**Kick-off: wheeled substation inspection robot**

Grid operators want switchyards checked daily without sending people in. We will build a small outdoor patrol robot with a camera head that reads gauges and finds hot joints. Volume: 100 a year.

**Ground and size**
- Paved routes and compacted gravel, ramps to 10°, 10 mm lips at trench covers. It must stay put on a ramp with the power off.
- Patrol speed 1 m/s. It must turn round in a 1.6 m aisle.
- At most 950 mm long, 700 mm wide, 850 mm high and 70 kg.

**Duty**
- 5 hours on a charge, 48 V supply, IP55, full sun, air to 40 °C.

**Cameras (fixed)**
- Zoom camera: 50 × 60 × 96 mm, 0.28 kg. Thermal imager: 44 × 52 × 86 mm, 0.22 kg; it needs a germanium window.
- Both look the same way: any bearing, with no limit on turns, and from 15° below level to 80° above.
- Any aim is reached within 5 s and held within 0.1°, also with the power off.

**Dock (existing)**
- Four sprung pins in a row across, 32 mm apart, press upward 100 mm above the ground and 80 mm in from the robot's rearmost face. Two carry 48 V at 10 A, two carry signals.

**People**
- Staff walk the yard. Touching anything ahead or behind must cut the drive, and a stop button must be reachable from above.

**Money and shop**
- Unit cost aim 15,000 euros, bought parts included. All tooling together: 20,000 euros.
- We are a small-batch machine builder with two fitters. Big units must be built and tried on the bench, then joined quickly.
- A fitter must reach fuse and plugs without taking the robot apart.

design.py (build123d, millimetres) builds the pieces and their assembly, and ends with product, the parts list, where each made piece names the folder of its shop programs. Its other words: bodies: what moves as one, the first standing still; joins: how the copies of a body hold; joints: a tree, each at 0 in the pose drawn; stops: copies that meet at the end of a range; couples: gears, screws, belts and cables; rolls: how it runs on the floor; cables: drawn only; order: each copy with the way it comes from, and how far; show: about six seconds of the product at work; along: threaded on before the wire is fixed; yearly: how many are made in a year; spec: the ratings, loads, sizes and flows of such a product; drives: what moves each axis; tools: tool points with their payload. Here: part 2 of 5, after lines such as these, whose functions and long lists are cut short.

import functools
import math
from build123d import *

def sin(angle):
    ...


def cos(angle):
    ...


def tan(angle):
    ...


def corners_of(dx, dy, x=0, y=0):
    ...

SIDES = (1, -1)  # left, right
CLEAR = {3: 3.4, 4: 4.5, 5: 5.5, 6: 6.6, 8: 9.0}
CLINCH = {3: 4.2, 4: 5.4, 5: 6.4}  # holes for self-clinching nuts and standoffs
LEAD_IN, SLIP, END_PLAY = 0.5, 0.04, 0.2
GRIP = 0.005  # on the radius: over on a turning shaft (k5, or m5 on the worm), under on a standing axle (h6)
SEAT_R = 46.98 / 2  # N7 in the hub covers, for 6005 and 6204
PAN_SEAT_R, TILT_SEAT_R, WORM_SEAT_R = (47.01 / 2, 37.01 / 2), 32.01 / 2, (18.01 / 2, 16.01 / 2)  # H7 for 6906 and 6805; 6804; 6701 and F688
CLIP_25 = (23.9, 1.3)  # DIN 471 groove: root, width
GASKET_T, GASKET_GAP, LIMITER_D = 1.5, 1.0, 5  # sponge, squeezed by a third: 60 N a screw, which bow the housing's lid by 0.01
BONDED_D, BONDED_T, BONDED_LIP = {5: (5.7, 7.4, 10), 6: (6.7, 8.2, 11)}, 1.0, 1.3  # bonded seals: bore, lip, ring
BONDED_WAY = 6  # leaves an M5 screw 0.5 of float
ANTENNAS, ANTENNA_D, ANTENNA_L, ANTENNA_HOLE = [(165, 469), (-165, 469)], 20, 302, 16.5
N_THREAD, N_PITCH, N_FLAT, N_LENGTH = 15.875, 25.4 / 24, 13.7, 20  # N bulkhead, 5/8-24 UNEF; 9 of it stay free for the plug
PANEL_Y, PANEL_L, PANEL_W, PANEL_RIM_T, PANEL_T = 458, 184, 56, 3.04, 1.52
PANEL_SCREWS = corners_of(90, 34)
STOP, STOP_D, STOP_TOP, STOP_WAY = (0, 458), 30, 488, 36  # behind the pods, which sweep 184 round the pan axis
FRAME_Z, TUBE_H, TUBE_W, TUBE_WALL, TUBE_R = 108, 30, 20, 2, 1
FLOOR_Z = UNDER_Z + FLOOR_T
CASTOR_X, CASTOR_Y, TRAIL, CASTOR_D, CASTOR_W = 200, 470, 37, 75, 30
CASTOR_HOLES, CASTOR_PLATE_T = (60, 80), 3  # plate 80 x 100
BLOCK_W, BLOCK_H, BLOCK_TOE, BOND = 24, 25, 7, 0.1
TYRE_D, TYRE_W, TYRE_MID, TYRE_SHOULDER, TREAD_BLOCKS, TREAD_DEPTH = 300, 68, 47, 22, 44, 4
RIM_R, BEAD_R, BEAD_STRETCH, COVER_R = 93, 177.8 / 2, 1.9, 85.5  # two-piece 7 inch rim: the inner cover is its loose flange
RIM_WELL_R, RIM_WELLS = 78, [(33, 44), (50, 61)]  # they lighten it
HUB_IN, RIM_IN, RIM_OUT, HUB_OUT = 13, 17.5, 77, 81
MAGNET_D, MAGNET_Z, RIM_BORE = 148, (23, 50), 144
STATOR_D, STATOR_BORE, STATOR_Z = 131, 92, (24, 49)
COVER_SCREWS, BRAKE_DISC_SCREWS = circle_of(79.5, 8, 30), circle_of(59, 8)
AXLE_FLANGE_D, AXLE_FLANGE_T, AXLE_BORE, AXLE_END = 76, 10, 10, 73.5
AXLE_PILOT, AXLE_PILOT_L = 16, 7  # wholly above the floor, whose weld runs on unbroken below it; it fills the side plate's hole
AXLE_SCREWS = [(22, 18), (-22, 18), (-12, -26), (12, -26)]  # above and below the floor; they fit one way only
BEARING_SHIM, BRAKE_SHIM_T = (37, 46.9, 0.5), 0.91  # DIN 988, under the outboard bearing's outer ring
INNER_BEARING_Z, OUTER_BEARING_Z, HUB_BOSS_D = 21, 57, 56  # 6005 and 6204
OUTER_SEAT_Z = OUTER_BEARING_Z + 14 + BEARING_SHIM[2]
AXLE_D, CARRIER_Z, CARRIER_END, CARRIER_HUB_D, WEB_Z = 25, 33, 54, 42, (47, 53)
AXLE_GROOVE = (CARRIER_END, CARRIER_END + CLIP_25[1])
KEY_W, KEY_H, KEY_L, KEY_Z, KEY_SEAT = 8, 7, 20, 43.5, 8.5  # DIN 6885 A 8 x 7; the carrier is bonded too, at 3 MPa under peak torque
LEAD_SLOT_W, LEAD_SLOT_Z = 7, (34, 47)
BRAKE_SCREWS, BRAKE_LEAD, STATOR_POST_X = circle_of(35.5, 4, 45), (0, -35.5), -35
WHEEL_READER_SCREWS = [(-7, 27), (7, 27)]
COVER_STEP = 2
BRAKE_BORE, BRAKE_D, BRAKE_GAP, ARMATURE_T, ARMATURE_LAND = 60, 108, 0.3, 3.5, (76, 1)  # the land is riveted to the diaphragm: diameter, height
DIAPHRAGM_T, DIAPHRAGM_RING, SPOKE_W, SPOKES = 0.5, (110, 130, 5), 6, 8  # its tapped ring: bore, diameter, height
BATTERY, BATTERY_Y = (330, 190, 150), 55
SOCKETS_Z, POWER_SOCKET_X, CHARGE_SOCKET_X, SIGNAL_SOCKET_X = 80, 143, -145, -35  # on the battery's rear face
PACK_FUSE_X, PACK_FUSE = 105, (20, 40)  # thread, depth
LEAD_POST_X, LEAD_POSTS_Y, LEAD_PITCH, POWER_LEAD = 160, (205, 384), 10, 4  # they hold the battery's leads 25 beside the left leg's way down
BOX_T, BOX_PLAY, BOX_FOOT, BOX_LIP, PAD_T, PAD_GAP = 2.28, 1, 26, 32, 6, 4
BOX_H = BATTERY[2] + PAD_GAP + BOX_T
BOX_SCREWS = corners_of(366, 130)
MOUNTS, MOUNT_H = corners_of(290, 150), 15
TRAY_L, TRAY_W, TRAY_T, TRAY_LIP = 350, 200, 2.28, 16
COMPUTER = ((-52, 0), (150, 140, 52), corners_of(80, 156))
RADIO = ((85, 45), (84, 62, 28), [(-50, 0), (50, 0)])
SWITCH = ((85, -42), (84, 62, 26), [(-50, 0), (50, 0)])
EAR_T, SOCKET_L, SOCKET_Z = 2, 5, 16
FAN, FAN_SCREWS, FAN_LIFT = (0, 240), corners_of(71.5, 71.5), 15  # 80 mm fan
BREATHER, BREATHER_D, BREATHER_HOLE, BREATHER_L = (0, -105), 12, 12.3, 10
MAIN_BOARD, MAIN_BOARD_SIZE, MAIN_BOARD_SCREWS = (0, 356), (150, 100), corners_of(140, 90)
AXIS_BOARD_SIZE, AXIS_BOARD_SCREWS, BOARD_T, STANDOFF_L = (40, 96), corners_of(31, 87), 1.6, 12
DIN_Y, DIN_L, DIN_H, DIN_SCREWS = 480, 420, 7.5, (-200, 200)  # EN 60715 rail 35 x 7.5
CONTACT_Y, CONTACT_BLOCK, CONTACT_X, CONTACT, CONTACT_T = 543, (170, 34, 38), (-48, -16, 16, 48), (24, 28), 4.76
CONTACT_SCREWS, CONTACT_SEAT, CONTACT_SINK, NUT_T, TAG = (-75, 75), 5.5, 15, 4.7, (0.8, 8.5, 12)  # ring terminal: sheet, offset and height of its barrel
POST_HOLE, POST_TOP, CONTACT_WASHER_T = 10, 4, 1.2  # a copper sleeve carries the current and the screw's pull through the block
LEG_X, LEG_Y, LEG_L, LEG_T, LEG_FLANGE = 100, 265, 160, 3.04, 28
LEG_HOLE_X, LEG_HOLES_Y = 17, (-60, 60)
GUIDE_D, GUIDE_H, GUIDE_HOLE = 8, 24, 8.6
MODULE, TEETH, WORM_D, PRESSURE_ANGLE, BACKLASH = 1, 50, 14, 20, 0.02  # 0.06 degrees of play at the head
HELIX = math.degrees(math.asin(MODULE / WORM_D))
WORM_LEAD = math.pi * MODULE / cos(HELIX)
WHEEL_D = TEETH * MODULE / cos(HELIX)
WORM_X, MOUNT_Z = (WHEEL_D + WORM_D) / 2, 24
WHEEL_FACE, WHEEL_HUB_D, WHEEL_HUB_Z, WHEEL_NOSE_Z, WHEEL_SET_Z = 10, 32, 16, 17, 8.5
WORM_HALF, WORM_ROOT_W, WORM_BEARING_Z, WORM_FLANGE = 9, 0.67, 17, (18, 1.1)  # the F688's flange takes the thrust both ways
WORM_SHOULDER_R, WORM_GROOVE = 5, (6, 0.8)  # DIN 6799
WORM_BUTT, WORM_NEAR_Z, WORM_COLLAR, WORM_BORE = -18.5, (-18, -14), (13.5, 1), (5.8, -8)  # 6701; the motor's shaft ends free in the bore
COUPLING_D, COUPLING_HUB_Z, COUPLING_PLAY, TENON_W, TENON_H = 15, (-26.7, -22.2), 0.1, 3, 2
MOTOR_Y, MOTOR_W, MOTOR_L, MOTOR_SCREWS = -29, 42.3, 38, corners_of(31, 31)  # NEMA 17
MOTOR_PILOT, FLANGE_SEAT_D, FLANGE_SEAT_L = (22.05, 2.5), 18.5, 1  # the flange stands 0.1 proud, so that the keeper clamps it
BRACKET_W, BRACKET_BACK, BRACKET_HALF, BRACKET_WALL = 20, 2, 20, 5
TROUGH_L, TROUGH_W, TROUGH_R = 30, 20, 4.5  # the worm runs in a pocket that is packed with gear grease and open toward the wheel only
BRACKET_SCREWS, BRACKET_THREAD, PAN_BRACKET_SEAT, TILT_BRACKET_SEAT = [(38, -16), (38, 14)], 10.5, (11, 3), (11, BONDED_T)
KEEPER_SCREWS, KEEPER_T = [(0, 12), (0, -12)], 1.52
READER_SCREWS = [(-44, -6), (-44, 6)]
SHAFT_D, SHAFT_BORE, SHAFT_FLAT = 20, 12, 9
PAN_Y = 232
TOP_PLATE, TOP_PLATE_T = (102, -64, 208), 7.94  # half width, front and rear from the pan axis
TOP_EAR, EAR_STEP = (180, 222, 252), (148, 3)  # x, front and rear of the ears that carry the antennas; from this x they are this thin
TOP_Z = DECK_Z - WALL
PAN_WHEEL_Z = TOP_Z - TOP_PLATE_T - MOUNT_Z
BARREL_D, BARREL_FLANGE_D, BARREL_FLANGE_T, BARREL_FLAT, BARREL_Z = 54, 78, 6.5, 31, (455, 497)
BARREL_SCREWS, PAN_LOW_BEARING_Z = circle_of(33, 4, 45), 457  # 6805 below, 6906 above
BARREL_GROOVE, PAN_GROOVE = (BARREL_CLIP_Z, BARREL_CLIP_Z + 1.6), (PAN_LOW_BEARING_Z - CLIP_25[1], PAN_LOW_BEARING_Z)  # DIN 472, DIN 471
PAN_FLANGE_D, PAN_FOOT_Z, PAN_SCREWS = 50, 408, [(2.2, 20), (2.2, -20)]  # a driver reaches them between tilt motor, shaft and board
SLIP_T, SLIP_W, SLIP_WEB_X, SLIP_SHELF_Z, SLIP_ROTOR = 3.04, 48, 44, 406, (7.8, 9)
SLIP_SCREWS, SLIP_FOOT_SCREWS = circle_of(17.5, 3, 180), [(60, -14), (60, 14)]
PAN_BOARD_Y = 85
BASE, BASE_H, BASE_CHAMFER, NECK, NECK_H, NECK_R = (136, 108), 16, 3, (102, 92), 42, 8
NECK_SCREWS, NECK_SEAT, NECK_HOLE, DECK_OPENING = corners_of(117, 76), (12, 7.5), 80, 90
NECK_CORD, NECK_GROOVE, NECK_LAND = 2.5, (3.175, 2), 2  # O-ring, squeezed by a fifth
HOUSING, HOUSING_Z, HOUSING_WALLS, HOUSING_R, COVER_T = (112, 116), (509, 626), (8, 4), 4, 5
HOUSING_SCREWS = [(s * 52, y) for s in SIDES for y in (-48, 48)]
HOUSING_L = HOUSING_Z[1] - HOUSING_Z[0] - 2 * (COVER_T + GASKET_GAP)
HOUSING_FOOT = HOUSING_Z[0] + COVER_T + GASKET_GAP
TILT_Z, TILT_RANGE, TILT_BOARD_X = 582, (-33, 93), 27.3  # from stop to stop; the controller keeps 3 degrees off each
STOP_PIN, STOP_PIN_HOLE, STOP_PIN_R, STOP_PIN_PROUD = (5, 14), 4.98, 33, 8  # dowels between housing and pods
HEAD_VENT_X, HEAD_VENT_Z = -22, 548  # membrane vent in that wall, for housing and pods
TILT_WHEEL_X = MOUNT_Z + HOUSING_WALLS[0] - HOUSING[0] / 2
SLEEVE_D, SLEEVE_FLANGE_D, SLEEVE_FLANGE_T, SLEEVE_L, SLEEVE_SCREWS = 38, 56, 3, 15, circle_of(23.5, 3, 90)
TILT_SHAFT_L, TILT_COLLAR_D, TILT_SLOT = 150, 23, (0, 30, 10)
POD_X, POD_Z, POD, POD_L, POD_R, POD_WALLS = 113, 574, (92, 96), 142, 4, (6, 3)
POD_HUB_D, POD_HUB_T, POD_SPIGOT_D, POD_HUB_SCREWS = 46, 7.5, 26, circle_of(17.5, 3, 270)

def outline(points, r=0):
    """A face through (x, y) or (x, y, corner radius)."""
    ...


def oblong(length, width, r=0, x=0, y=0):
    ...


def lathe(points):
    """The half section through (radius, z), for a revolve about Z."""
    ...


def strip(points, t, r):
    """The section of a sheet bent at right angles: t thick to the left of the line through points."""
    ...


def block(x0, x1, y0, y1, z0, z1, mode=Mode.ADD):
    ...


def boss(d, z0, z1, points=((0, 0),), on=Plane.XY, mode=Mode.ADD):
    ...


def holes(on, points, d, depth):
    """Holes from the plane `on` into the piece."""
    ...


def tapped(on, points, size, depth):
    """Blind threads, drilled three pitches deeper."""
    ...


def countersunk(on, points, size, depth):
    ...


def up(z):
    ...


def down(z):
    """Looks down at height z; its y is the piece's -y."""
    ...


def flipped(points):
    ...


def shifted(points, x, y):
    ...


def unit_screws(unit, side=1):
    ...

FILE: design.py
# ---- Hub motor


def axle_profile():
    c, pilot, bore, (clip, past) = LEAD_IN, (AXLE_PILOT - SLIP) / 2, AXLE_BORE / 2, AXLE_GROOVE
    big, r, root, end = AXLE_D / 2 - GRIP, 10 - GRIP, CLIP_25[0] / 2, -AXLE_PILOT_L
    return [(bore + 1, end), (pilot - c, end), (pilot, end + c), (pilot, 0), (AXLE_FLANGE_D / 2 - c, 0), (AXLE_FLANGE_D / 2, c), (AXLE_FLANGE_D / 2, AXLE_FLANGE_T - c),
            (AXLE_FLANGE_D / 2 - c, AXLE_FLANGE_T), (14, AXLE_FLANGE_T), (14, INNER_BEARING_Z - 1), (14 - c, INNER_BEARING_Z), (big, INNER_BEARING_Z),
            (big, clip), (root, clip), (root, past), (big, past), (big, OUTER_BEARING_Z - c), (big - c, OUTER_BEARING_Z), (r, OUTER_BEARING_Z),
            (r, AXLE_END - c), (r - c, AXLE_END), (0, AXLE_END), (0, LEAD_SLOT_Z[1]), (bore, LEAD_SLOT_Z[1]), (bore, end + 1)]


def make_axle():
    with BuildPart() as p:
        revolve(lathe(axle_profile()))
        holes(up(AXLE_FLANGE_T), AXLE_SCREWS, 8, AXLE_FLANGE_T)
        with BuildSketch(Plane.YZ.offset(KEY_SEAT)):
            with Locations((0, KEY_Z)):
                SlotOverall(KEY_L, KEY_W, rotation=90)
        extrude(amount=KEY_W, mode=Mode.SUBTRACT)
        with BuildSketch(Plane.YZ.offset(-2)):
            with Locations((0, sum(LEAD_SLOT_Z) / 2)):
                SlotOverall(LEAD_SLOT_Z[1] - LEAD_SLOT_Z[0], LEAD_SLOT_W, rotation=90)
        extrude(amount=-AXLE_D / 2, mode=Mode.SUBTRACT)
    return p.part


def inner_cover_profile():
    c, spigot, step, top = LEAD_IN, (MAGNET_D - SLIP) / 2, RIM_IN + COVER_STEP, INNER_BEARING_Z + 12
    return [(20 + c, HUB_IN), (RIM_R - 2, HUB_IN), (RIM_R, HUB_IN + 2), (RIM_R, RIM_IN - c), (RIM_R - c, RIM_IN), (spigot, RIM_IN), (spigot, step - c), (spigot - c, step),
            (HUB_BOSS_D / 2, step), (HUB_BOSS_D / 2, top - c), (HUB_BOSS_D / 2 - c, top), (SEAT_R + c, top), (SEAT_R, top - c), (SEAT_R, INNER_BEARING_Z), (20, INNER_BEARING_Z), (20, HUB_IN + c)]


def make_inner_cover():
    with BuildPart() as p:
        revolve(lathe(inner_cover_profile()))
        countersunk(down(HUB_IN), flipped(COVER_SCREWS), 4, RIM_IN - HUB_IN)
    return p.part


def outer_cover_profile():
    c, spigot, step, mouth, seat = LEAD_IN, (RIM_BORE - SLIP) / 2, RIM_OUT - COVER_STEP, OUTER_BEARING_Z + 1.5, OUTER_SEAT_Z
    return [(SEAT_R + c, mouth), (HUB_BOSS_D / 2 - c, mouth), (HUB_BOSS_D / 2, mouth + c), (HUB_BOSS_D / 2, step), (spigot - c, step), (spigot, step + c), (spigot, RIM_OUT),
            (COVER_R, RIM_OUT), (COVER_R, HUB_OUT - c), (COVER_R - c, HUB_OUT), (12, HUB_OUT), (10, HUB_OUT - 2), (2.5, HUB_OUT - 2), (2.5, AXLE_END + 1),
            (19, AXLE_END + 1), (19, seat), (SEAT_R, seat), (SEAT_R, mouth + c)]


def make_outer_cover():
    """The thread in its middle jacks it off, with its bearing, against the axle's end."""
    with BuildPart() as p:
        revolve(lathe(outer_cover_profile()))
        countersunk(up(HUB_OUT), COVER_SCREWS + BRAKE_DISC_SCREWS, 4, HUB_OUT - RIM_OUT + COVER_STEP)
    return p.part


def rim_profile():
    c, lip, flange = LEAD_IN, HUB_OUT - 0.5, 2 * TYRE_MID - RIM_IN
    wells = [point for z0, z1 in RIM_WELLS for point in ((BEAD_R, z0), (RIM_WELL_R, z0), (RIM_WELL_R, z1), (BEAD_R, z1))]
    return [(MAGNET_D / 2 + c, RIM_IN), (BEAD_R - c, RIM_IN), (BEAD_R, RIM_IN + c), *wells,
            (BEAD_R, flange - 2), (BEAD_R + 2, flange), (RIM_R - c, flange), (RIM_R, flange + c), (RIM_R, lip - 1.5), (RIM_R - 1.5, lip), (COVER_R + 3, lip), (COVER_R + 0.2, lip - 2.8),
            (COVER_R + 0.2, RIM_OUT), (RIM_BORE / 2 + c, RIM_OUT), (RIM_BORE / 2, RIM_OUT - c), (RIM_BORE / 2, MAGNET_Z[1]), (MAGNET_D / 2, MAGNET_Z[1]), (MAGNET_D / 2, RIM_IN + c)]


COVER_THREAD = 11.5


def make_rim():
    with BuildPart() as p:
        revolve(lathe(rim_profile()))
        tapped(up(RIM_OUT), COVER_SCREWS, 4, COVER_THREAD)
        tapped(down(RIM_IN), flipped(COVER_SCREWS), 4, COVER_THREAD)
    return p.part


def carrier_profile():
    c, seat, bore, hub = LEAD_IN, (STATOR_BORE - SLIP) / 2, (AXLE_D + SLIP) / 2, CARRIER_HUB_D / 2
    return [(bore + c, CARRIER_Z), (15.5, CARRIER_Z), (15.5, CARRIER_Z + 1), (hub, CARRIER_Z + 1), (hub, WEB_Z[0]), (41, WEB_Z[0]), (41, STATOR_Z[0]), (seat - c, STATOR_Z[0]),
            (seat, STATOR_Z[0] + c), (seat, STATOR_Z[1]), (seat + 2, STATOR_Z[1]), (seat + 2, WEB_Z[1]), (hub, WEB_Z[1]), (hub, CARRIER_END), (bore + c, CARRIER_END),
            (bore, CARRIER_END - c), (bore, CARRIER_Z + c)]


KEYWAY_TO = KEY_SEAT + KEY_H + 0.3


def make_stator_carrier():
    web = WEB_Z[1] - WEB_Z[0]
    with BuildPart() as p:
        revolve(lathe(carrier_profile()))
        block(0, KEYWAY_TO, -KEY_W / 2, KEY_W / 2, CARRIER_Z, CARRIER_END, Mode.SUBTRACT)
        block(-CARRIER_HUB_D / 2 - 2, 0, -LEAD_SLOT_W / 2, LEAD_SLOT_W / 2, CARRIER_Z, WEB_Z[0], Mode.SUBTRACT)
        holes(up(WEB_Z[1]), BRAKE_SCREWS, CLEAR[4], web)
        holes(up(WEB_Z[1]), [BRAKE_LEAD], 7, web)
        holes(up(WEB_Z[1]), WHEEL_READER_SCREWS, 3, web)
    return p.part


def make_tyre():
    """Filled with foam, so it has no valve and can't be punctured"""
    r, bead, side = TYRE_D / 2, TYRE_MID - RIM_IN, TYRE_W / 2
    half = [(BEAD_R - BEAD_STRETCH, bead - 2 - BEAD_STRETCH), (BEAD_R + 2, bead), (RIM_R + 0.5, bead), (RIM_R + 10, side, 20), (r, side, TYRE_SHOULDER)]
    with BuildPart() as p:
        revolve(lathe([(u, TYRE_MID + v, *rest) for u, v, *rest in half] + [(u, TYRE_MID - v, *rest) for u, v, *rest in half[::-1]]))
        for z in (TYRE_MID - 10, TYRE_MID + 10):
            revolve(lathe([(r - TREAD_DEPTH, z - 1.5), (r + 1, z - 2), (r + 1, z + 2), (r - TREAD_DEPTH, z + 1.5)]), mode=Mode.SUBTRACT)
        grooves = []
        for s in SIDES:
            groove = [(r + 1, -1), (r - 3.5, -1), (r - 3.5, 16), (r - 9, 25), (r - 21, side + 1), (r + 1, side + 1)]
            cutter = Solid.extrude(lathe([(u, TYRE_MID + s * v) for u, v in groove]).moved(Pos(Y=-2.5)), (0, 5, 0))
            grooves += [cutter.rotate(Axis.Z, 360 / TREAD_BLOCKS * (k + s / 4)) for k in range(TREAD_BLOCKS)]
        add(grooves, mode=Mode.SUBTRACT)
    return p.part


def ring(bore, d, z0, z1):
    with BuildPart() as p:
        boss(d, z0, z1)
        holes(up(z1), [(0, 0)], bore, z1 - z0)
    return p.part


def make_wheel_stator():
    with BuildPart() as p:
        add(ring(STATOR_BORE, STATOR_D, *STATOR_Z))
        revolve(lathe([(r, z, 3) for r, z in ((50, STATOR_Z[0] - 3.5), (63, STATOR_Z[0] - 3.5), (63, STATOR_Z[1] + 3.5), (50, STATOR_Z[1] + 3.5))]))
        block(-54, STATOR_POST_X, -6, 6, STATOR_Z[0] - 3.5, STATOR_Z[0] - 0.5)  # terminal post
        block(STATOR_POST_X - 5, STATOR_POST_X, -6, 6, STATOR_Z[0] - 3.5, WEB_Z[0] - 1)
        with Locations((0, 0, sum(STATOR_Z) / 2)), PolarLocations(STATOR_D / 2, 27):
            Box(4, 2.5, STATOR_Z[1] - STATOR_Z[0], mode=Mode.SUBTRACT)
    return p.part


def make_magnet_ring():
    with BuildPart() as p:
        add(ring(STATOR_D + 1.2, MAGNET_D - SLIP, *MAGNET_Z))
        with Locations((0, 0, sum(MAGNET_Z) / 2)), PolarLocations(STATOR_D / 2, 30):
            Box(7, 1.5, MAGNET_Z[1] - MAGNET_Z[0], mode=Mode.SUBTRACT)
    return p.part


DIAPHRAGM_Z = RIM_OUT - COVER_STEP - BRAKE_SHIM_T - DIAPHRAGM_T
BRAKE_DISC_Z = DIAPHRAGM_Z - ARMATURE_LAND[1] - ARMATURE_T


def make_brake_magnet():
    with BuildPart() as p:
        add(ring(BRAKE_BORE, BRAKE_D, WEB_Z[1], BRAKE_DISC_Z - BRAKE_GAP))
        holes(down(WEB_Z[1]), BRAKE_SCREWS, 4, 8)
    return p.part


def make_brake_disc():
    """The armature, as it stands while the coil has current; without, the magnet draws it across the gap."""
    with BuildPart() as p:
        boss(BRAKE_D, BRAKE_DISC_Z, BRAKE_DISC_Z + ARMATURE_T)
        boss(ARMATURE_LAND[0], BRAKE_DISC_Z, DIAPHRAGM_Z)
        holes(up(DIAPHRAGM_Z), [(0, 0)], BRAKE_BORE, DIAPHRAGM_Z - BRAKE_DISC_Z)
    return p.part


def make_brake_spring():
    """Diaphragm on a ring that is screwed to the cover. Its spokes carry the torque, and pull the armature back with 76 N across the widest gap."""
    bore, d, height = DIAPHRAGM_RING
    with BuildPart() as p:
        add([ring(bore, d, DIAPHRAGM_Z - height, DIAPHRAGM_Z + DIAPHRAGM_T), ring(BRAKE_BORE, ARMATURE_LAND[0], DIAPHRAGM_Z, DIAPHRAGM_Z + DIAPHRAGM_T)])
        with Locations((0, 0, DIAPHRAGM_Z + DIAPHRAGM_T / 2)), PolarLocations((bore + ARMATURE_LAND[0]) / 4, SPOKES):
            Box((bore - ARMATURE_LAND[0]) / 2 + 2, SPOKE_W, DIAPHRAGM_T)
        holes(up(DIAPHRAGM_Z + DIAPHRAGM_T), BRAKE_DISC_SCREWS, 4, height + DIAPHRAGM_T)
    return p.part


def make_brake_shim():
    """Between outer cover and diaphragm ring: one leaf or two, 0.46 to 1.37 in all."""
    with BuildPart() as p:
        add(ring(*DIAPHRAGM_RING[:2], 0, BRAKE_SHIM_T))
        holes(up(BRAKE_SHIM_T), BRAKE_DISC_SCREWS, CLEAR[4], BRAKE_SHIM_T)
    return p.part


def make_wheel_reader():
    with BuildPart() as p:
        block(-11, 11, 22, 36, WEB_Z[0] - 3, WEB_Z[0])
        block(-3.5, 3.5, 26, 36, CARRIER_Z + 0.7, WEB_Z[0])
        holes(up(WEB_Z[0]), WHEEL_READER_SCREWS, CLEAR[3], 3)
    return p.part


def make_key():
    with BuildPart() as p:
        with BuildSketch(Plane.YZ):
            SlotOverall(KEY_L, KEY_W, rotation=90)
        extrude(amount=KEY_H)
    return p.part


# ---- Castor, hanging from z = 0


CASTOR_DROP = FRAME_Z - CASTOR_D / 2


def make_castor_plate():
    with BuildPart() as p:
        extrude(oblong(CASTOR_HOLES[0] + 20, CASTOR_HOLES[1] + 20, 8), -CASTOR_PLATE_T)
        boss(60, -11, -CASTOR_PLATE_T)
        boss(14, -20, -11)
        boss(30, -23, -20)
        holes(up(0), corners_of(*CASTOR_HOLES), CLEAR[8], CASTOR_PLATE_T)
    return p.part


def make_castor_fork():
    inner, t = CASTOR_W / 2 + 2, 3
    cheek = [(-30, -16), (-30, -26, 6), (TRAIL - 2, -CASTOR_DROP - 16, 9), (TRAIL + 12, -CASTOR_DROP - 2, 9), (TRAIL + 10, -16, 4)]
    with BuildPart() as p:
        extrude(Plane.YZ * outline(cheek), inner + t, both=True)
        block(-inner, inner, -40, 60, -100, -19.9, Mode.SUBTRACT)
        boss(64, -19.9, -11.1)
        holes(up(-11), [(0, 0)], 14.1, 9)
        boss(8, -inner, inner, [(TRAIL, -CASTOR_DROP)], Plane.YZ)
        for z in (inner + t, -inner - t - 3):
            boss(12, z, z + 3, [(TRAIL, -CASTOR_DROP)], Plane.YZ)
    return p.part


def make_castor_wheel():
    r, w = CASTOR_D / 2, CASTOR_W / 2
    half = [(4.05, w + 1.9), (10, w + 1.9), (10, w - 4), (r - 11, w - 4), (r - 10, w), (r, w, 6)]
    with BuildPart() as p:
        revolve(lathe(half + [(u, -v, *rest) for u, v, *rest in half[::-1]]))
    return p.part


# ---- Battery box, tray, pedestal, charging contacts


def make_battery_box():
    x, y, top = BATTERY[0] / 2 + BOX_PLAY, BATTERY[1] / 2 + BOX_PLAY, BOX_H - BOX_T
    hat = [(-x - BOX_FOOT, 0), (-x, 0), (-x, top), (x, top), (x, 0), (x + BOX_FOOT, 0)]
    lips = [(-y, top - BOX_LIP), (-y, top), (y, top), (y, top - BOX_LIP)]
    with BuildPart() as p:
        extrude(Plane.XZ * strip(hat, BOX_T, BOX_T), y - BOX_T - 2, both=True)
        extrude(Plane.YZ * strip(lips, BOX_T, BOX_T), x - 20, both=True)
        holes(up(BOX_T), BOX_SCREWS, CLEAR[6], BOX_T)
        holes(up(BOX_H), MOUNTS, CLEAR[4], BOX_T)
        extrude(Plane.YZ * oblong(110, 80, 12, y=top / 2), x + BOX_T, both=True, mode=Mode.SUBTRACT)
    return p.part


def make_battery_pad():
    with BuildPart() as p:
        extrude(oblong(260, 120, 10), PAD_T)
        extrude(oblong(220, 80, 10), PAD_T, mode=Mode.SUBTRACT)
    return p.part


def make_battery():
    length, width, height = BATTERY
    with BuildPart() as p:
        extrude(oblong(length, width, 8), height)
        fillet(p.edges().group_by(Axis.Z)[-1], 4)
        for x, across, high, out in ((POWER_SOCKET_X, 28, 20, 12), (CHARGE_SOCKET_X, 16, 16, 10), (SIGNAL_SOCKET_X, 20, 16, 10)):  # keyed sockets
            block(x - across / 2, x + across / 2, width / 2, width / 2 + out, SOCKETS_Z - high / 2, SOCKETS_Z + high / 2)
        holes(Plane.ZX.offset(width / 2), [(SOCKETS_Z, PACK_FUSE_X)], *PACK_FUSE)
    return p.part


def make_battery_fuse():
    """Screws into the pack, ahead of its power socket."""
    d, depth = PACK_FUSE
    with BuildPart() as p:
        boss(d, 2 - depth, 0)
        boss(d + 6, 0, 14)
        chamfer(p.edges().group_by(Axis.Z)[-1], 1)
    return p.part


def make_lead_post():
    """Both leads of the battery snap into its head."""
    jaws = [(s * LEAD_PITCH / 2, SOCKETS_Z) for s in SIDES]
    with BuildPart() as p:
        boss(4, -6, 0)
        boss(8, 0, SOCKETS_Z - 4)
        block(-LEAD_PITCH, LEAD_PITCH, -4, 4, SOCKETS_Z - 6, SOCKETS_Z + 4)
        boss(POWER_LEAD, -4, 4, jaws, Plane.XZ, Mode.SUBTRACT)
        for x, z in jaws:
            block(x - 1.5, x + 1.5, -4, 4, z, z + 4, Mode.SUBTRACT)
    return p.part


def tray_nuts():
    return unit_screws(COMPUTER) + unit_screws(RADIO) + unit_screws(SWITCH)


def make_tray():
    x = TRAY_L / 2
    with BuildPart() as p:
        extrude(Plane.XZ * strip([(-x, TRAY_LIP), (-x, 0), (x, 0), (x, TRAY_LIP)], TRAY_T, TRAY_T), TRAY_W / 2, both=True)
        holes(up(TRAY_T), MOUNTS, CLEAR[4], TRAY_T)
        holes(up(TRAY_T), tray_nuts(), CLINCH[4], TRAY_T)
    return p.part


def cased(unit, socket, fins=0, ends=(1,)):
    """A bought unit on a base plate with ears, with a row of keyed sockets on its +y face or on both ends."""
    _, (length, width, height), screws = unit
    reach = [max(length / 2, max(abs(s[0]) for s in screws) + 6), max(width / 2, max(abs(s[1]) for s in screws) + 6)]
    with BuildPart() as p:
        extrude(oblong(2 * reach[0], 2 * reach[1], 3), EAR_T)
        extrude(oblong(length, width, 3), height)
        for end in ends:
            block(-socket / 2, socket / 2, *sorted((end * width / 2, end * (width / 2 + SOCKET_L))), SOCKET_Z - 6, SOCKET_Z + 6)
        if fins:
            with Locations((0, 0, height)), GridLocations((length - 10) / fins, 0, fins, 1):
                Box((length - 10) / fins - 2.5, width, 14, mode=Mode.SUBTRACT)
        holes(up(EAR_T), screws, CLEAR[4], EAR_T)
    return p.part


def make_din_rail():
    with BuildPart() as p:
        extrude(Plane.YZ * strip([(-17.5, DIN_H - 1), (-13.5, DIN_H - 1), (-13.5, 0), (13.5, 0), (13.5, DIN_H - 1), (17.5, DIN_H - 1)], 1, 0.8), DIN_L / 2, both=True)
        holes(up(1), [(x, 0) for x in DIN_SCREWS], CLEAR[4], 1)
    return p.part


def rail_unit(unit):
    """A modular device that clips on the DIN rail, with terminal shoulders at both ends."""
    _, width, length, height = unit
    y, shoulder = length / 2, height - 18
    half = [(17.5, DIN_H), (17.5, DIN_H - 1), (15.5, DIN_H - 1), (15.5, 3), (y, 3), (y, shoulder), (22.5, shoulder), (22.5, height)]
    with BuildPart() as p:
        extrude(Plane.YZ * outline(half + [(-u, v) for u, v in half[::-1]]), width / 2, both=True)
    return p.part


def make_fan():
    with BuildPart() as p:
        extrude(oblong(80, 80, 5), 25)
        holes(up(25), [(0, 0)], 76, 25)
        holes(up(25), FAN_SCREWS, CLEAR[4], 25)
        boss(32, 2, 25)
        with Locations((0, 0, 23.5)), PolarLocations(27, 4):
            Box(24, 3, 3)
        with Locations((0, 0, 11)), PolarLocations(25, 7):
            Box(23, 20, 1.2, rotation=(40, 0, 0))
    return p.part


def bonded_seal_for(size):
    bore, lip, d = BONDED_D[size]
    with BuildPart() as p:
        boss(d, 0, BONDED_T)
        boss(lip, (BONDED_T - BONDED_LIP) / 2, (BONDED_T + BONDED_LIP) / 2)
        holes(up(BONDED_LIP), [(0, 0)], bore, 2 * BONDED_LIP)
    return p.part


def make_breather():
    """Its cap hangs under the floor from z = 0."""
    with BuildPart() as p:
        boss(17, -6, 0)
        boss(BREATHER_D, 0, BREATHER_L)
        holes(up(BREATHER_L), [(0, 0)], 6, BREATHER_L + 2)
    return p.part


def make_contact_block():
    """Hangs under the floor from z = 0. The pads lie sunk in it, with a wall between each two."""
    length, width, height = CONTACT_BLOCK
    with BuildPart() as p:
        extrude(oblong(length, width, 4), -height)
        for x in CONTACT_X:
            extrude(up(-height) * oblong(CONTACT[0] + 0.4, CONTACT[1] + 0.4, 3, x), CONTACT_SEAT, mode=Mode.SUBTRACT)
        holes(up(0), [(x, 0) for x in CONTACT_X], POST_HOLE, height)
        holes(up(0), [(x, 0) for x in CONTACT_SCREWS], CLEAR[5], height)
        holes(down(-height), [(x, 0) for x in CONTACT_SCREWS], 10, CONTACT_SINK)
    return p.part


def make_contact():
    with BuildPart() as p:
        extrude(oblong(*CONTACT, 3), CONTACT_T)
        countersunk(up(CONTACT_T), [(0, 0)], 5, CONTACT_T)
    return p.part


def contact_sleeve_profile():
    c, r, bore, foot = 0.3, (POST_HOLE - 2 * BOND) / 2, CLEAR[5] / 2, CONTACT_SEAT - CONTACT_BLOCK[2]
    return [(bore, foot), (r - c, foot), (r, foot + c), (r, POST_TOP - c), (r - c, POST_TOP), (bore, POST_TOP)]


def make_contact_sleeve():
    with BuildPart() as p:
        revolve(lathe(contact_sleeve_profile()))
    return p.part


def make_ring_terminal():
    t, offset, height = TAG
    with BuildPart() as p:
        boss(10, 0, t)
        block(-2, 2, 0, offset, 0, t)
        boss(5, 0, height, [(0, offset)])
        holes(up(t), [(0, 0)], 5.3, t)
    return p.part


LEG_H = TOP_Z - TOP_PLATE_T - FLOOR_Z


def make_pedestal_leg():
    with BuildPart() as p:
        line = [(-LEG_FLANGE - LEG_T, LEG_H), (0, LEG_H), (0, LEG_T), (LEG_FLANGE, LEG_T)]
        extrude(Plane.XZ * strip(line[::-1], LEG_T, LEG_T + 1), LEG_L / 2, both=True)
        holes(up(LEG_T), [(LEG_HOLE_X, y) for y in LEG_HOLES_Y], CLINCH[5], LEG_T)
        holes(up(LEG_T), [(LEG_HOLE_X, 0)], GUIDE_HOLE, LEG_T)
        holes(up(LEG_H), [(-LEG_HOLE_X - LEG_T, y) for y in LEG_HOLES_Y], CLINCH[5], LEG_T)
        for z in (0.28 * LEG_H, 0.72 * LEG_H):
            extrude(Plane.YZ * oblong(96, 104, 20, y=round(z)), 2 * LEG_T, both=True, mode=Mode.SUBTRACT)
    return p.part


def make_guide_pin():
    """Leads a leg's foot onto its screws as the body comes down."""
    r = GUIDE_D / 2
    with BuildPart() as p:
        revolve(lathe([(0, -6), (2.5, -6), (2.5, 0), (r, 0), (r, GUIDE_H / 2), (1, GUIDE_H), (0, GUIDE_H)]))
    return p.part


def pan_side(points):
    """Places of the worm drive as they lie about the pan axis."""
    return [(y, -x) for x, y in points]


LEG_SCREWS = [(s * (LEG_X - LEG_T - LEG_HOLE_X), LEG_Y - PAN_Y + y) for s in SIDES for y in LEG_HOLES_Y]
PAN_BOARD_POSTS = shifted(pan_side(AXIS_BOARD_SCREWS), 0, PAN_BOARD_Y)
TOP_PLATE_THREADS = {4: shifted(PANEL_SCREWS, 0, PANEL_Y - PAN_Y) + SLIP_FOOT_SCREWS, 5: BARREL_SCREWS, 6: NECK_SCREWS}
TOP_PLATE_SINKS = {4: pan_side(READER_SCREWS), 5: LEG_SCREWS}


def n_section(play=0):
    """An N bulkhead with the flat that keeps it from turning."""
    r = N_THREAD / 2 + play
    with BuildSketch() as section_:
        Circle(r)
        with Locations((0, N_FLAT - N_THREAD / 2 + play + r)):
            Rectangle(2 * r, 2 * r, mode=Mode.SUBTRACT)
    return section_.sketch.face()


def bracket_seats(on, points, seat, wall):
    holes(on, points, *seat)
    holes(on, points, BONDED_WAY, wall)


def top_plate_blank():
    x, front, rear = TOP_PLATE
    t, (ear, ear_front, ear_rear) = TOP_PLATE_T, TOP_EAR
    half = [(x, front, 10), (x, rear, 16), (ear, ear_front, 14), (ear, ear_rear, 14)]
    with BuildPart() as p:
        extrude(outline(half + [(-u, *rest) for u, *rest in half[::-1]]), -t)
        for u, v in ANTENNAS:
            extrude(Pos(u, v - PAN_Y) * n_section(0.15), t, dir=(0, 0, -1), mode=Mode.SUBTRACT)
        extrude(oblong(64, 74, 12, 0, 162), -t, mode=Mode.SUBTRACT)
        holes(up(0), [(0, 0)], BARREL_D, t)
        holes(up(0), [(STOP[0], STOP[1] - PAN_Y)], STOP_WAY, t)
    return p.part


def make_top_plate():
    top, t = up(0), TOP_PLATE_T
    with BuildPart() as p:
        add(top_plate_blank())
        for s in SIDES:
            block(*sorted((s * EAR_STEP[0], s * TOP_EAR[0])), TOP_PLATE[2], TOP_EAR[2], -t, -EAR_STEP[1], Mode.SUBTRACT)
        bracket_seats(top, pan_side(BRACKET_SCREWS), PAN_BRACKET_SEAT, t)
        holes(top, PAN_BOARD_POSTS, CLINCH[3], t)
        for size, points in TOP_PLATE_THREADS.items():
            holes(top, points, size, t)
        for size, points in TOP_PLATE_SINKS.items():
            countersunk(top, points, size, t)
    return p.part


def board(size, screws):
    with BuildPart() as p:
        extrude(oblong(*size, 2), BOARD_T)
        holes(up(BOARD_T), screws, 3.2, BOARD_T)
    return p.part


def make_main_board():
    return board(MAIN_BOARD_SIZE, MAIN_BOARD_SCREWS)


def make_axis_board():
    return board(AXIS_BOARD_SIZE, AXIS_BOARD_SCREWS)


# ---- Worm drive


def gear_outline(turn):
    """Involute teeth across the helical wheel, one of them at `turn` degrees."""
    pitch, angle = WHEEL_D / 2, math.atan(tan(PRESSURE_ANGLE) / cos(HELIX))
    base, radii = pitch * math.cos(angle), (pitch - 1.25 * MODULE, pitch, pitch + MODULE)
    involute = lambda a: math.tan(a) - a
    halves = [math.degrees(math.pi / 2 / TEETH - BACKLASH / WHEEL_D + involute(angle) - involute(math.acos(base / r))) for r in radii]
    flanks = [[Vector(r * cos(a), r * sin(a)) for r, h in list(zip(radii, halves))[::-s] for a in [turn + 360 * k / TEETH + s * h]] for k in range(TEETH) for s in (-1, 1)]
    edges = []
    for this, following in zip(flanks, flanks[1:] + flanks[:1]):
        edges += [Edge.make_three_point_arc(*this), Edge.make_line(this[-1], following[0])]
    return Face(Wire(edges))


def wheel_profile():
    c, bore, tip, half = LEAD_IN, (SHAFT_D + SLIP) / 2, WHEEL_D / 2 + MODULE, WHEEL_FACE / 2
    return [(bore + c, -half), (tip, -half), (tip, half), (WHEEL_HUB_D / 2, half), (WHEEL_HUB_D / 2, WHEEL_HUB_Z - c), (WHEEL_HUB_D / 2 - c, WHEEL_HUB_Z),
            (TILT_COLLAR_D / 2, WHEEL_HUB_Z), (TILT_COLLAR_D / 2, WHEEL_NOSE_Z), (bore + c, WHEEL_NOSE_Z), (bore, WHEEL_NOSE_Z - c), (bore, c - half)]


def make_worm_wheel():
    """Run in on the bench with its own worm, before the mesh is set, until it bears over 3 of its width: 330 MPa at rated torque, where the bronze bears 425.

    It is hobbed straight through, without a throat
    """
    twist = math.degrees(WHEEL_FACE * tan(HELIX) / WHEEL_D)
    hub = [(min(r, WHEEL_HUB_D / 2), z) for r, z in wheel_profile()]
    with BuildPart() as p:
        loft([up(s * WHEEL_FACE / 2) * gear_outline(s * twist) for s in (-1, 1)], ruled=True)
        holes(up(WHEEL_FACE), [(0, 0)], SHAFT_D + 4, 2 * WHEEL_FACE)
        revolve(lathe(hub[:2] + hub[4:]))
        boss(5, -WHEEL_HUB_D / 2, 0, [(0, WHEEL_SET_Z)], Plane.XZ, Mode.SUBTRACT)
    return p.part


WORM_ROOT_R, WORM_TIP_R = WORM_D / 2 - 1.25 * MODULE, WORM_D / 2 + MODULE
WORM_RELIEF_R, WORM_JOURNAL_R, WORM_NEAR_R = WORM_ROOT_R - 0.25, 4 + GRIP, 6 + GRIP
WORM_RELIEF_Z, TENON_Z = WORM_NEAR_Z[1] + WORM_COLLAR[1], WORM_BUTT - TENON_H


def worm_profile():
    c, clip, r, crest = 0.3, WORM_BEARING_Z + 5, WORM_JOURNAL_R, WORM_HALF - WORM_TIP_R + WORM_RELIEF_R
    bore, collar, shoulder, root, past = WORM_BORE[0] / 2, WORM_COLLAR[0] / 2, WORM_NEAR_Z[1], WORM_GROOVE[0] / 2, clip + WORM_GROOVE[1]
    return [(bore, TENON_Z), (WORM_NEAR_R - c, TENON_Z), (WORM_NEAR_R, TENON_Z + c), (WORM_NEAR_R, shoulder), (collar, shoulder), (collar, WORM_RELIEF_Z),
            (WORM_RELIEF_R, WORM_RELIEF_Z), (WORM_RELIEF_R, -WORM_HALF), (WORM_TIP_R, -crest), (WORM_TIP_R, crest), (WORM_SHOULDER_R, crest + WORM_TIP_R - WORM_SHOULDER_R),
            (WORM_SHOULDER_R, WORM_BEARING_Z), (r, WORM_BEARING_Z), (r, clip), (root, clip), (root, past), (r, past), (r, clip + 2.5 - c), (r - c, clip + 2.5), (0, clip + 2.5),
            (0, WORM_BORE[1] + bore * tan(20)), (bore, WORM_BORE[1])]


def make_worm():
    """Single start, right hand; its groove faces -x at z = 0. Both ends are bevelled, so that the thread doesn't run out in a feather. Its butt is the coupling's second hub."""
    start, out = -3.5 * WORM_LEAD, WORM_TIP_R + 0.3
    mouth = WORM_ROOT_W / 2 + (out - WORM_ROOT_R) * tan(PRESSURE_ANGLE)
    groove = lathe([(WORM_ROOT_R, start - WORM_ROOT_W / 2), (out, start - mouth), (out, start + mouth), (WORM_ROOT_R, start + WORM_ROOT_W / 2)])
    turn = Solid.sweep(groove, Wire([Edge.make_helix(WORM_LEAD, WORM_LEAD, WORM_D / 2, (0, 0, start))]), is_frenet=True)
    with BuildPart() as p:
        revolve(lathe(worm_profile()))
        for k in range(7):
            add(turn.moved(Pos(Z=k * WORM_LEAD)), mode=Mode.SUBTRACT)
        for s in SIDES:
            block(-WORM_TIP_R, WORM_TIP_R, *sorted((s * TENON_W / 2, s * WORM_TIP_R)), TENON_Z, WORM_BUTT, Mode.SUBTRACT)
    return p.part


COUPLING_SET_Z = sum(COUPLING_HUB_Z) / 2


def make_coupling_hub():
    """Its tenon lies across the worm's."""
    (foot, face), r = COUPLING_HUB_Z, COUPLING_D / 2
    with BuildPart() as p:
        boss(COUPLING_D, foot, face + TENON_H)
        for s in SIDES:
            block(*sorted((s * TENON_W / 2, s * r)), -r, r, face, face + TENON_H, Mode.SUBTRACT)
        boss(5, foot, face + TENON_H, mode=Mode.SUBTRACT)
        holes(Plane.YZ.offset(r), [(0, COUPLING_SET_Z)], 3, r)
    return p.part


def make_coupling_disc():
    low, high, r = COUPLING_HUB_Z[1] + COUPLING_PLAY, WORM_BUTT - COUPLING_PLAY, COUPLING_D / 2
    with BuildPart() as p:
        add(ring(WORM_BORE[0], COUPLING_D, low, high))
        block(-TENON_W / 2, TENON_W / 2, -r, r, low, low + TENON_H, Mode.SUBTRACT)
        block(-r, r, -TENON_W / 2, TENON_W / 2, high - TENON_H, high, Mode.SUBTRACT)
    return p.part


def make_worm_bearing_outer():
    d, t = WORM_FLANGE
    with BuildPart() as p:
        add([bearing(8, 16, 5)[1], ring(15, d, 5 - t, 5)])
    return p.part


WORM_BEARING_END = WORM_BEARING_Z + 5
BRACKET_END = WORM_BEARING_END - WORM_FLANGE[1] + FLANGE_SEAT_L
BRACKET_FOOT = -16
NEAR_SEAT_L = -MOTOR_Y - TROUGH_L / 2 + TROUGH_R


def worm_trough():
    """Seen from the wheel: y, z."""
    return oblong(TROUGH_L, TROUGH_W, TROUGH_R)

def make_worm_bracket():
    """The motor's pilot and both bearing seats open toward the motor, and are bored in line."""
    x0, x1, half = WORM_X - BRACKET_W / 2, WORM_X + BRACKET_W / 2 + BRACKET_BACK, BRACKET_HALF
    inside = MOTOR_Y + BRACKET_WALL
    plan = [(WORM_X - half, MOTOR_Y), (WORM_X + half, MOTOR_Y), (WORM_X + half, inside), (x1, inside), (x1, BRACKET_END), (x0, BRACKET_END), (x0, inside), (WORM_X - half, inside)]
    motor, bearing = (Plane((WORM_X, y, 0), x_dir=(1, 0, 0), z_dir=(0, way, 0)) for y, way in ((MOTOR_Y, -1), (BRACKET_END, 1)))
    with BuildPart() as p:
        extrude(up(-half) * outline(plan), half + MOUNT_Z)
        extrude(Plane.YZ.offset(x0) * worm_trough(), BRACKET_W, dir=(1, 0, 0), mode=Mode.SUBTRACT)
        block(x0, x1, inside, BRACKET_END, -half, BRACKET_FOOT, Mode.SUBTRACT)
        tapped(up(MOUNT_Z), BRACKET_SCREWS, 5, BRACKET_THREAD)
        holes(motor, [(0, 0)], *MOTOR_PILOT)
        holes(motor, [(0, 0)], 2 * WORM_SEAT_R[0], NEAR_SEAT_L)
        holes(motor, [(0, 0)], 2 * WORM_SEAT_R[1], BRACKET_END - MOTOR_Y)
        holes(motor, MOTOR_SCREWS, CLEAR[3], BRACKET_WALL)
        holes(bearing, [(0, 0)], FLANGE_SEAT_D, FLANGE_SEAT_L)
        tapped(bearing, KEEPER_SCREWS, 3, 6)
    return p.part


def make_bearing_keeper():
    """Clamps the bearing's flange in its seat."""
    with BuildPart() as p:
        extrude(oblong(BRACKET_W - 1, -2 * BRACKET_FOOT, 3), KEEPER_T)
        holes(up(KEEPER_T), [(0, 0)], 13.5, KEEPER_T)
        holes(up(KEEPER_T), KEEPER_SCREWS, CLEAR[3], KEEPER_T)
    return p.part


def make_stepper():
    with BuildPart() as p:
        extrude(oblong(MOTOR_W, MOTOR_W), -MOTOR_L)
        chamfer(p.edges().filter_by(Axis.Z), 4)
        boss(22, 0, 2)
        block(-MOTOR_W / 2 - 4, -MOTOR_W / 2, -8, 8, 6 - MOTOR_L, 14 - MOTOR_L)  # keyed socket
        holes(up(2), [(0, 0)], 5.06, 26)
        holes(up(0), MOTOR_SCREWS, 3, 4.5)
    return p.part


def make_stepper_shaft():
    with BuildPart() as p:
        boss(4.99, -23.95, 20)
        block(2, 3, -3, 3, 2.5, 20, Mode.SUBTRACT)
    return p.part


def make_axis_reader():
    with BuildPart() as p:
        extrude(up(MOUNT_Z) * oblong(28, 20, 2, -34.6), -12)
        holes(up(MOUNT_Z), READER_SCREWS, 4, 8)
    return p.part


# ---- Pan axis, at the product's heights


def barrel_profile():
    c, (low, high), r, flange = LEAD_IN, BARREL_Z, (BARREL_D - SLIP) / 2, TOP_Z + BARREL_FLANGE_T
    (clip, past), (upper, lower) = BARREL_GROOVE, PAN_SEAT_R
    return [(lower + c, low), (r - c, low), (r, low + c), (r, TOP_Z), (BARREL_FLANGE_D / 2, TOP_Z), (BARREL_FLANGE_D / 2, flange - c), (BARREL_FLANGE_D / 2 - c, flange), (r, flange),
            (r, high - c), (r - c, high), (upper + c, high), (upper, high - c), (upper, high - 9), (21, high - 9), (21, clip + 5), (lower + c, clip + 5), (lower, clip + 5 - c), (lower, past),
            (19.5, past), (19.5, clip), (lower, clip), (lower, low + c)]


def make_pan_barrel():
    with BuildPart() as p:
        revolve(lathe(barrel_profile()))
        holes(up(TOP_Z + BARREL_FLANGE_T), BARREL_SCREWS, CLEAR[5], BARREL_FLANGE_T)
        block(-30, 30, -BARREL_FLANGE_D, -BARREL_FLAT, *BARREL_Z, Mode.SUBTRACT)  # frees the worm bracket's screws
    return p.part


PAN_PILOT_D = 20


def pan_shaft_profile():
    c, bore, r, top, seat = LEAD_IN, SHAFT_BORE / 2, SHAFT_D / 2, HOUSING_Z[0], BARREL_Z[1]
    step, (past, clip), pilot = PAN_WHEEL_Z + WHEEL_NOSE_Z, PAN_GROOVE, (PAN_PILOT_D - SLIP) / 2
    low, high, root, waist = 12.5 + GRIP, 15 + GRIP, CLIP_25[0] / 2, 13.5  # the waist clears the lugs of the barrel's circlip
    return [(bore, PAN_FOOT_Z), (r - c, PAN_FOOT_Z), (r, PAN_FOOT_Z + c), (r, step), (low - c, step), (low, step + c), (low, past), (root, past), (root, clip), (low, clip),
            (low, clip + 7), (waist, clip + 7), (waist, seat - 11), (high, seat - 9.5), (high, seat), (17.3, seat), (17.3, seat + 1), (PAN_FLANGE_D / 2, seat + 1), (PAN_FLANGE_D / 2, top - 1.5),
            (PAN_FLANGE_D / 2 - c, top), (pilot, top), (pilot, top + 3 - c), (pilot - c, top + 3), (bore, top + 3)]


FLAT_L = 6


def make_pan_shaft():
    with BuildPart() as p:
        revolve(lathe(pan_shaft_profile()))
        holes(up(HOUSING_Z[0]), PAN_SCREWS, 5, HOUSING_Z[0] - BARREL_Z[1] - 1)
        block(SHAFT_FLAT, SHAFT_D, -8, 8, PAN_WHEEL_Z + WHEEL_SET_Z - FLAT_L / 2, PAN_WHEEL_Z + WHEEL_SET_Z + FLAT_L / 2, Mode.SUBTRACT)
    return p.part


def make_slip_ring_bracket():
    top = TOP_Z - TOP_PLATE_T - SLIP_T - SLIP_SHELF_Z
    with BuildPart() as p:
        extrude(Plane.XZ * strip([(-26, 0), (SLIP_WEB_X, 0), (SLIP_WEB_X, top), (SLIP_WEB_X + 24, top)], SLIP_T, SLIP_T + 1), SLIP_W / 2, both=True)
        holes(up(SLIP_T), [(0, 0)], SHAFT_D + 3, SLIP_T)
        holes(up(SLIP_T), SLIP_SCREWS, 3, SLIP_T)
        holes(up(top + SLIP_T), SLIP_FOOT_SCREWS, CLEAR[4], SLIP_T)
    return p.part


def make_slip_ring_body():
    with BuildPart() as p:
        boss(44, -2.5, 0)
        boss(22, -40, 0)
        holes(up(0), [(0, 0)], SLIP_ROTOR[0] + 0.1, 34)
        holes(up(0), SLIP_SCREWS, CLEAR[3], 2.5)
    return p.part


SLIP_ROTOR_TOP = SLIP_SHELF_Z + SLIP_ROTOR[1]


def make_slip_ring_rotor():
    with BuildPart() as p:
        boss(SLIP_ROTOR[0], -33.95, SLIP_ROTOR[1])
    return p.part


NECK_STEPS = [(NECK_HOLE, 10), (BARREL_D + 0.1, NECK_H)]  # bore, height from the foot; the barrel centres the seal
NECK_SEAL = (62, 7)


def neck_groove(inset=0):
    """The outer edge of the O-ring's groove, which runs round the screws too."""
    by = NECK_LAND + inset
    return oblong(BASE[0] - 2 * by, BASE[1] - 2 * by, NECK_R - by)


def make_neck_ring():
    way = (up(NECK_GROOVE[1] - NECK_CORD / 2) * neck_groove(NECK_GROOVE[0] / 2)).outer_wire()
    with BuildPart() as p:
        with BuildSketch(Plane(way @ 0, z_dir=way % 0)):
            Circle(NECK_CORD / 2)
        sweep(path=way)
    return p.part


def make_neck():
    with BuildPart() as p:
        extrude(oblong(*BASE, NECK_R), BASE_H)
        chamfer(p.edges().group_by(Axis.Z)[-1], BASE_CHAMFER)
        extrude(oblong(*NECK, NECK_R), NECK_H)
        for d, height in NECK_STEPS:
            holes(down(0), [(0, 0)], d, height)
        holes(up(NECK_H), [(0, 0)], *NECK_SEAL)
        extrude(Face(neck_groove().outer_wire(), [neck_groove(NECK_GROOVE[0]).outer_wire()]), NECK_GROOVE[1], dir=(0, 0, 1), mode=Mode.SUBTRACT)
        holes(up(BASE_H), NECK_SCREWS, CLEAR[6], BASE_H)
        holes(up(BASE_H), NECK_SCREWS, *NECK_SEAT)
    return p.part


# ---- Head


def housing_room():
    return oblong(HOUSING[0] - 2 * HOUSING_WALLS[0], HOUSING[1] - 2 * HOUSING_WALLS[1], 2)


HOUSING_THREAD = 8
HOUSING_BACK, HEAD_VENT = Plane.ZX.offset(HOUSING[1] / 2), (HEAD_VENT_Z - TILT_Z, HEAD_VENT_X)


def tilt_stops(s):
    """Where the left (1) or right (-1) pod's pin, which stands level with the axis, meets the housing's two."""
    apart = 2 * math.degrees(math.asin(STOP_PIN[0] / 2 / STOP_PIN_R))
    return [(-STOP_PIN_R * cos(a), s * STOP_PIN_R * sin(a)) for a in (TILT_RANGE[0] - apart, TILT_RANGE[1] + apart)]


def make_housing():
    """Extruded tube; the tilt axis passes through its origin."""
    foot, wall = HOUSING_FOOT - TILT_Z, HOUSING_WALLS[0]
    left, right = (Plane((s * HOUSING[0] / 2, 0, 0), x_dir=(0, s, 0), z_dir=(s, 0, 0)) for s in SIDES)
    with BuildPart() as p:
        extrude(up(foot) * oblong(*HOUSING, HOUSING_R), HOUSING_L)
        extrude(up(foot) * housing_room(), HOUSING_L, mode=Mode.SUBTRACT)
        for end in (down(foot), up(foot + HOUSING_L)):
            tapped(end, HOUSING_SCREWS, 3, HOUSING_THREAD)
        for s, side in zip(SIDES, (left, right)):
            holes(side, [(0, 0)], SLEEVE_D, wall)
            holes(side, SLEEVE_SCREWS, 3, wall)
            holes(side, tilt_stops(s), STOP_PIN_HOLE, wall)
        countersunk(right, READER_SCREWS, 4, wall)
        bracket_seats(right, BRACKET_SCREWS, TILT_BRACKET_SEAT, wall)
        holes(HOUSING_BACK, [HEAD_VENT], BREATHER_HOLE, HOUSING_WALLS[1])
    return p.part


def make_housing_gasket():
    with BuildPart() as p:
        extrude(oblong(HOUSING[0] - 0.4, HOUSING[1] - 0.4, HOUSING_R), GASKET_T)
        extrude(housing_room(), GASKET_T, mode=Mode.SUBTRACT)
        holes(up(GASKET_T), HOUSING_SCREWS, LIMITER_D - 0.15, GASKET_T)
    return p.part


TILT_BOARD_POSTS = shifted(AXIS_BOARD_SCREWS, TILT_BOARD_X, 0)


def make_housing_floor():
    with BuildPart() as p:
        extrude(oblong(*HOUSING, HOUSING_R), COVER_T)
        holes(up(COVER_T), [(0, 0)], PAN_PILOT_D, COVER_T)
        holes(up(COVER_T), TILT_BOARD_POSTS, CLINCH[3], COVER_T)
        holes(up(COVER_T), PAN_SCREWS, CLEAR[5], COVER_T)
        countersunk(down(0), HOUSING_SCREWS, 3, COVER_T)
    return p.part


def make_housing_lid():
    with BuildPart() as p:
        extrude(oblong(*HOUSING, HOUSING_R), COVER_T)
        countersunk(up(COVER_T), HOUSING_SCREWS, 3, COVER_T)
    return p.part


def sleeve_profile():
    """z = 0 on the housing's outer face; 6804 bearing inside, lip seal outside."""
    c, r, t, seat = LEAD_IN, (SLEEVE_D - SLIP) / 2, SLEEVE_FLANGE_T, 7 + END_PLAY / 2 - SLEEVE_L
    return [(TILT_SEAT_R + c, -SLEEVE_L), (r - c, -SLEEVE_L), (r, c - SLEEVE_L), (r, 0), (SLEEVE_FLANGE_D / 2, 0), (SLEEVE_FLANGE_D / 2, t - c), (SLEEVE_FLANGE_D / 2 - c, t),
            (14 + c, t), (14, t - c), (14, seat), (TILT_SEAT_R, seat), (TILT_SEAT_R, c - SLEEVE_L)]


def make_tilt_sleeve():
    with BuildPart() as p:
        revolve(lathe(sleeve_profile()))
        countersunk(up(SLEEVE_FLANGE_T), SLEEVE_SCREWS, 3, SLEEVE_FLANGE_T)
    return p.part


POD_HUB_X = POD_X - POD[0] / 2
TILT_FLATS = (TILT_WHEEL_X - WHEEL_SET_Z, POD_HUB_X - POD_HUB_T / 2, POD_HUB_T / 2 - POD_HUB_X)


def tilt_shaft_profile():
    c, r, end, bore = LEAD_IN, SHAFT_D / 2 + GRIP, TILT_SHAFT_L / 2, SHAFT_BORE / 2
    left, right = HOUSING[0] / 2 - SLEEVE_L, TILT_WHEEL_X + WHEEL_FACE / 2
    return [(bore, -end), (r - c, -end), (r, 1.5 - end), (r, right), (TILT_COLLAR_D / 2, right), (TILT_COLLAR_D / 2, left), (r, left), (r, end - 1.5), (r - c, end), (bore, end)]


def make_tilt_shaft():
    """Along z, which is the product's x; flats and cable slot on +y."""
    z0, z1, width = TILT_SLOT
    with BuildPart() as p:
        revolve(lathe(tilt_shaft_profile()))
        for z in TILT_FLATS:
            block(-8, 8, SHAFT_FLAT, SHAFT_D, z - FLAT_L / 2, z + FLAT_L / 2, Mode.SUBTRACT)
        with BuildSketch(Plane.XZ.offset(-3)):
            with Locations((0, (z0 + z1) / 2)):
                SlotOverall(z1 - z0, width, rotation=90)
        extrude(amount=-SHAFT_D, mode=Mode.SUBTRACT)
    return p.part


def pod_hub_profile():
    """z = 0 on the pod's wall, +z into the pod."""
    c, bore, r = LEAD_IN, (SHAFT_D + SLIP) / 2, (POD_SPIGOT_D - SLIP) / 2
    return [(bore + c, -POD_HUB_T), (POD_HUB_D / 2 - c, -POD_HUB_T), (POD_HUB_D / 2, c - POD_HUB_T), (POD_HUB_D / 2, 0), (r, 0), (r, 8 - c), (r - c, 8), (bore + c, 8), (bore, 8 - c), (bore, c - POD_HUB_T)]


def make_pod_hub():
    with BuildPart() as p:
        revolve(lathe(pod_hub_profile()))
        countersunk(down(-POD_HUB_T), flipped(POD_HUB_SCREWS), 4, POD_HUB_T)
        boss(4, -POD_HUB_D / 2, 0, [(0, -POD_HUB_T / 2)], Plane.XZ, Mode.SUBTRACT)
    return p.part
